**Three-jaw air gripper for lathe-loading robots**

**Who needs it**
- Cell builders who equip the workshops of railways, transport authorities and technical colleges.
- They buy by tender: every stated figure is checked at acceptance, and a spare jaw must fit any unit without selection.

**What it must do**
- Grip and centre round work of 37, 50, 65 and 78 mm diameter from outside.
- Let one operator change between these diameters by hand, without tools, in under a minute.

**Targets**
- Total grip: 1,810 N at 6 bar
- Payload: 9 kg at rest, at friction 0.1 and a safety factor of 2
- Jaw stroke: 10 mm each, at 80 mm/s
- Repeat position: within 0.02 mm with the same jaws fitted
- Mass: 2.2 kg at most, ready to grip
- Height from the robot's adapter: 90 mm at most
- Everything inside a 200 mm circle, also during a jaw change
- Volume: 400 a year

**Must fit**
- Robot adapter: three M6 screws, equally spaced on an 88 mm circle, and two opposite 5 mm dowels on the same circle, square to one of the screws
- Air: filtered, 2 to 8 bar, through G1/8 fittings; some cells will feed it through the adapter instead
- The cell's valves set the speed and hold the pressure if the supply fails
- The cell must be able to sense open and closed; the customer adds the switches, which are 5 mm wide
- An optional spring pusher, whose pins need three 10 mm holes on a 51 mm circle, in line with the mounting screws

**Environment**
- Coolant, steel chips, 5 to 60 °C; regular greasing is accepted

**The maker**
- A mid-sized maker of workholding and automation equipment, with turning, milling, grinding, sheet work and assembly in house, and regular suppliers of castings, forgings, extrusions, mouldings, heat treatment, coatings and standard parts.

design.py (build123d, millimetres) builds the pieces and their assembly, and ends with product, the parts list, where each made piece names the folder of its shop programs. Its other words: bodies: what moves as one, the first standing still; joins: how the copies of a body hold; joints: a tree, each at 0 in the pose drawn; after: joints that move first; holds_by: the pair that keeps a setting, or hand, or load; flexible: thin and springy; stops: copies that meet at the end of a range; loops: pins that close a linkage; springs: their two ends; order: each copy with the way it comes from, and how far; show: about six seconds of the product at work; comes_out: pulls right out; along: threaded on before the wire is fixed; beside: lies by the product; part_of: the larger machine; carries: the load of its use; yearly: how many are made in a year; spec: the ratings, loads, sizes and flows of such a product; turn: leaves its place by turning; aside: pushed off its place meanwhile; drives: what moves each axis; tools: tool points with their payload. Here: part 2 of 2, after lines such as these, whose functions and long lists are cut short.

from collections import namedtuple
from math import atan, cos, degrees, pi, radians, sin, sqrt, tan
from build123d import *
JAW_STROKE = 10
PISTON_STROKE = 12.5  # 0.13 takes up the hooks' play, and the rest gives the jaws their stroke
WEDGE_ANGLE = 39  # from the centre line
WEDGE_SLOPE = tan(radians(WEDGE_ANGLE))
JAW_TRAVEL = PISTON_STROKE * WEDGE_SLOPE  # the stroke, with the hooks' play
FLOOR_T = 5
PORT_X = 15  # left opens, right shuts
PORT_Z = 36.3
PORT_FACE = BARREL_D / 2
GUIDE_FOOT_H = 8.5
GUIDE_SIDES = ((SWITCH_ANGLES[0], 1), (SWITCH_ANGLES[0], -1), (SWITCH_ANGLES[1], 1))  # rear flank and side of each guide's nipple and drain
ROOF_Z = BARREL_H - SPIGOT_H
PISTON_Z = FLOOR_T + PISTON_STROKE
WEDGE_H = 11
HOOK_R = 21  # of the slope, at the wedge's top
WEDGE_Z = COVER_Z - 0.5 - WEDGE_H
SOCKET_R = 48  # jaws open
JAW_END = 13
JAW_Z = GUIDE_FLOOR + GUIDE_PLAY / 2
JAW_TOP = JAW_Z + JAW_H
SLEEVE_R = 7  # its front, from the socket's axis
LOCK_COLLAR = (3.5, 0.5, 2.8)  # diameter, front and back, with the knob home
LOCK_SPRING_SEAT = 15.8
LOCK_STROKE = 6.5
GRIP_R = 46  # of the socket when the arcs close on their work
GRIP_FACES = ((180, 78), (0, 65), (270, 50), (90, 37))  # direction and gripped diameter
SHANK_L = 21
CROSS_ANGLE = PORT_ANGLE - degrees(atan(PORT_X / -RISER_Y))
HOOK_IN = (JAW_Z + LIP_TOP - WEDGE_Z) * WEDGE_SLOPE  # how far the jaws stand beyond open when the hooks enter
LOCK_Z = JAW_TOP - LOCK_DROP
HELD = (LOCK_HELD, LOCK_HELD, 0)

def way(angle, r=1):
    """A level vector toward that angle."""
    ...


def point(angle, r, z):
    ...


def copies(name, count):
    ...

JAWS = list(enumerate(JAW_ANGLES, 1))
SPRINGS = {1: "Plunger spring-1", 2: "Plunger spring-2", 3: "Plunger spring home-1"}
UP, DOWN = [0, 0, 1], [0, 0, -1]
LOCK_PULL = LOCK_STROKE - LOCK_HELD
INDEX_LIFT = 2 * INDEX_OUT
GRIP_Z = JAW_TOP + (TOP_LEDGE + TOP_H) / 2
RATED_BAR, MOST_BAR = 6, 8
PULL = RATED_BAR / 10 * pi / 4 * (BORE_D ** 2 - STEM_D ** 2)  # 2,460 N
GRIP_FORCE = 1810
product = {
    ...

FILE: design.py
    "bodies": {
        "housing": ["Body-1", "Cylinder-1"],
        "piston": ["Piston-1", "Wedge-1", "Piston bolt-1", "Piston seal-1", "Guide band-1", "Centre seal-1", "Spring pin-1", *copies("Magnet", 4)],
        **{f"jaw {k}": [f"Master jaw-{k}", f"Index pin-{k}", f"Plunger sleeve-{k}", f"Lock nut-{k}", SPRINGS[k]] for k, _ in JAWS},
        **{f"lock {k}": [f"Plunger pin-{k}"] for k, _ in JAWS},
        **{f"top jaw {k}": [f"Top jaw-{k}"] for k, _ in JAWS[:2]},
    },
    "joins": [
        *[[f"Index pin-{k}", f"Master jaw-{k}", "press"] for k, _ in JAWS],
        *[[magnet, "Piston-1", "glue"] for magnet in copies("Magnet", 4)],
        ["Spring pin-1", "Wedge-1", "press"],
        *[[plug, "Cylinder-1", "glue"] for plug in (*copies("Rear plug", 2), "Cross plug-1")],  # thread sealant
        ["Piston bolt-1", "Wedge-1", "glue"], *[[screw, "Body-1", "glue"] for screw in copies("Cover screw", 3)],  # thread locker
    ],
    "joints": [
        {"name": "piston", "type": "slide", "on": "housing", "moves": "piston", "at": [0, 0, PISTON_Z], "axis": DOWN, "range": [0, PISTON_STROKE]},
        *[{"name": f"jaw {k}", "type": "slide", "on": "housing", "moves": f"jaw {k}", "at": point(a, SOCKET_R, JAW_Z + GUIDE_FOOT_H / 2),
           "axis": way(a, -1), "range": [0, JAW_TRAVEL]} for k, a in JAWS],
        *[{"name": f"lock {k}", "type": "slide", "on": f"jaw {k}", "moves": f"lock {k}", "at": point(a, SOCKET_R + JAW_END, LOCK_Z),
           "axis": way(a), "range": [0, LOCK_STROKE - HELD[k - 1]]} for k, a in JAWS],
        # A top jaw turns freely only while lifted; seated, the index pin holds it in steps of 90 degrees
        *[{"name": f"top jaw {k}", "type": "turn-slide", "on": f"jaw {k}", "moves": f"top jaw {k}", "at": point(a, SOCKET_R, JAW_TOP), "axis": UP,
           "range": {"slide": [0, SHANK_L], "turn": [0, 360]}, "comes_out": True, "holds_by": [f"Plunger pin-{k}", f"Top jaw-{k}"],
           "after": {f"lock {k}": LOCK_PULL, f"top jaw {k}.slide": INDEX_LIFT}} for k, a in JAWS[:2]],
    ],
    "loops": [{"between": ["piston", f"jaw {k}"], "type": "slot", "at": point(a, HOOK_R + WEDGE_H * WEDGE_SLOPE / 2, WEDGE_Z + WEDGE_H / 2),
               "axis": way(a + 90), "along": point(a, sin(radians(WEDGE_ANGLE)), -cos(radians(WEDGE_ANGLE)))} for k, a in JAWS],
    "stops": [
        {"joint": "piston", "at": 0, "between": ["Piston-1", "Body-1"]},
        {"joint": "piston", "at": PISTON_STROKE, "between": ["Piston-1", "Cylinder-1"]},
    ],
    "springs": [{"copy": SPRINGS[k], "from": [f"lock {k}", point(a, SOCKET_R + SLEEVE_R + LOCK_COLLAR[2] + HELD[k - 1], LOCK_Z)],
                 "to": [f"jaw {k}", point(a, SOCKET_R + SLEEVE_R + LOCK_SPRING_SEAT, LOCK_Z)]} for k, a in JAWS],
    # Supply: filtered air, 2 to 8 bar, from a 5/2 valve in the robot's cell to the two G1/8 ports or the two M4 rear ports.
    # There is no electric rail and no cable: the magnetic switches for the four grooves are accessories, and the stop circuit is the cell's.
    "drives": [{"joint": "piston", "by": ["Cylinder-1", "Piston-1"], "rated": round(PULL), "peak": round(PULL * MOST_BAR / RATED_BAR), "speed": 100}],
    "tools": [{"on": "Body-1", "at": [0, 0, GRIP_Z], "payload_kg": 9}],
    "part_of": "machine-tending robot",
    "beside": ["Top jaw-3"],
    "order": [
        {"put": ["Body-1"]},
        {"put": ["Stem seal-1"], "from": DOWN, "travel": 10},
        {"put": ["Dowel-1"], "from": DOWN, "travel": 10},
        *[{"put": [f"Grease nipple-{k}"], "from": way(a), "travel": 25} for k, (a, _) in enumerate(GUIDE_SIDES, 1)],
        *[step for k, a in JAWS for step in (
            {"group": f"jaw {k}", "steps": [{"put": [f"Master jaw-{k}"]}, {"put": [f"Index pin-{k}"], "from": UP, "travel": 10}]},
            {"put": [f"@jaw {k}"], "from": way(a), "travel": 50})],
        {"group": "wedge", "steps": [{"put": ["Wedge-1"]}, {"put": ["Spring pin-1"], "from": DOWN, "travel": 8}]},
        # The wedge is set down between the guides' walls until its hooks rest on the lips of the jaws, which stand well out.
        # Each jaw in turn is pushed in until its slot's floor meets the hook, at HOOK_IN. From there the wedge, pressed down, draws all three home.
        {"put": ["@wedge"], "from": UP, "travel": 45,
         "aside": {f"{name}-{k}": way(a, HOOK_IN) for k, a in JAWS for name in ("Master jaw", "Index pin")}},
        {"put": ["Centre seal-1"], "from": DOWN, "travel": 10},
        {"group": "piston", "steps": [{"put": ["Piston-1"]}, {"put": copies("Magnet", 4), "from": UP, "travel": 6},
                                      {"put": ["Guide band-1"], "from": DOWN, "travel": 8}, {"put": ["Piston seal-1"], "from": UP, "travel": 8}]},
        {"put": ["@piston"], "from": DOWN, "travel": 15},
        {"put": ["Piston bolt-1"], "from": DOWN, "travel": 20},
        {"put": ["Spigot seal-1"], "from": DOWN, "travel": 15},
        {"put": copies("Feed seal", 2), "from": DOWN, "travel": 15},
        {"group": "cylinder", "steps": [{"put": ["Cylinder-1"]}, {"put": copies("Rear plug", 2), "from": DOWN, "travel": 6},
                                        {"put": ["Cross plug-1"], "from": way(CROSS_ANGLE), "travel": 6}]},
        {"put": ["@cylinder"], "from": DOWN, "travel": 20},
        {"put": copies("Cylinder screw", 6), "from": DOWN, "travel": 40},
        {"put": ["Cover-1"], "from": UP, "travel": 10},
        {"put": copies("Cover screw", 3), "from": UP, "travel": 10},
        {"put": copies("Top jaw", 2), "from": UP, "travel": 25},
        *[step for k, a in JAWS for step in (
            {"group": f"plunger {k}", "steps": [{"put": [f"Plunger sleeve-{k}", f"Plunger pin-{k}", SPRINGS[k]]},
                                                {"put": [f"Lock nut-{k}"], "from": way(a, -1), "travel": 16}]},
            {"put": [f"@plunger {k}"], "from": way(a), "travel": 15})],
        {"put": ["Top jaw-3"], "from": UP, "travel": 40},
    ],
    "show": [
        {"move": {"piston": PISTON_STROKE}, "seconds": 0.8},
        {"move": {"piston": 0}, "seconds": 0.8},
        {"move": {"lock 1": LOCK_PULL, "lock 2": LOCK_PULL, "lock 3": LOCK_STROKE}, "seconds": 0.4},
        {"move": {"top jaw 1.slide": 2 * INDEX_LIFT, "top jaw 2.slide": 2 * INDEX_LIFT}, "seconds": 0.6},
        {"move": {"top jaw 1.turn": 90, "top jaw 2.turn": 90}, "seconds": 0.9},
        {"move": {"top jaw 1.slide": 0, "top jaw 2.slide": 0}, "seconds": 0.6},
        {"move": {"lock 1": 0, "lock 2": 0, "lock 3": 0}, "seconds": 0.4},
        {"move": {"piston": PISTON_STROKE}, "seconds": 0.8},
        {"move": {"piston": 0}, "seconds": 0.8},
    ],
    "carries": [{"on": ["Top jaw-1", "Top jaw-2"], "newtons": 90}],
    "spec": {
        "grams": 1890,
        "mates": [["Body-1", "G1/8"], ["Cylinder-1", "PCD 88"]],
        # Each jaw takes a third of the piston's pull.
        "work": [{"drive": "piston", "by": "fluid", "out": f"jaw {k}", "travel": JAW_STROKE, "newtons": GRIP_FORCE / 3, "rated": round(PULL / 3)} for k, _ in JAWS],
        "loads": [{"in": "Cylinder-1", "bar": MOST_BAR},
                  *[{"on": f"Top jaw-{k}", "newtons": round(GRIP_FORCE / 3 * MOST_BAR / RATED_BAR), "way": way(a),
                     "at": point(a, SOCKET_R - GRIP_R + GRIP_FACES[0][1] / 2, GRIP_Z)} for k, a in JAWS[:2]]],
        "flows": [{"of": "air", "bar": MOST_BAR, "in": [-PORT_X, 2 - PORT_FACE, PORT_Z], "out": [0, 20, FLOOR_T + 0.25], "bore": 2},
                  {"of": "air", "bar": MOST_BAR, "in": [PORT_X, 2 - PORT_FACE, PORT_Z], "out": [0, 20, ROOF_Z - 0.25], "open": {"piston": PISTON_STROKE / 2}, "bore": 2}],
    },
}
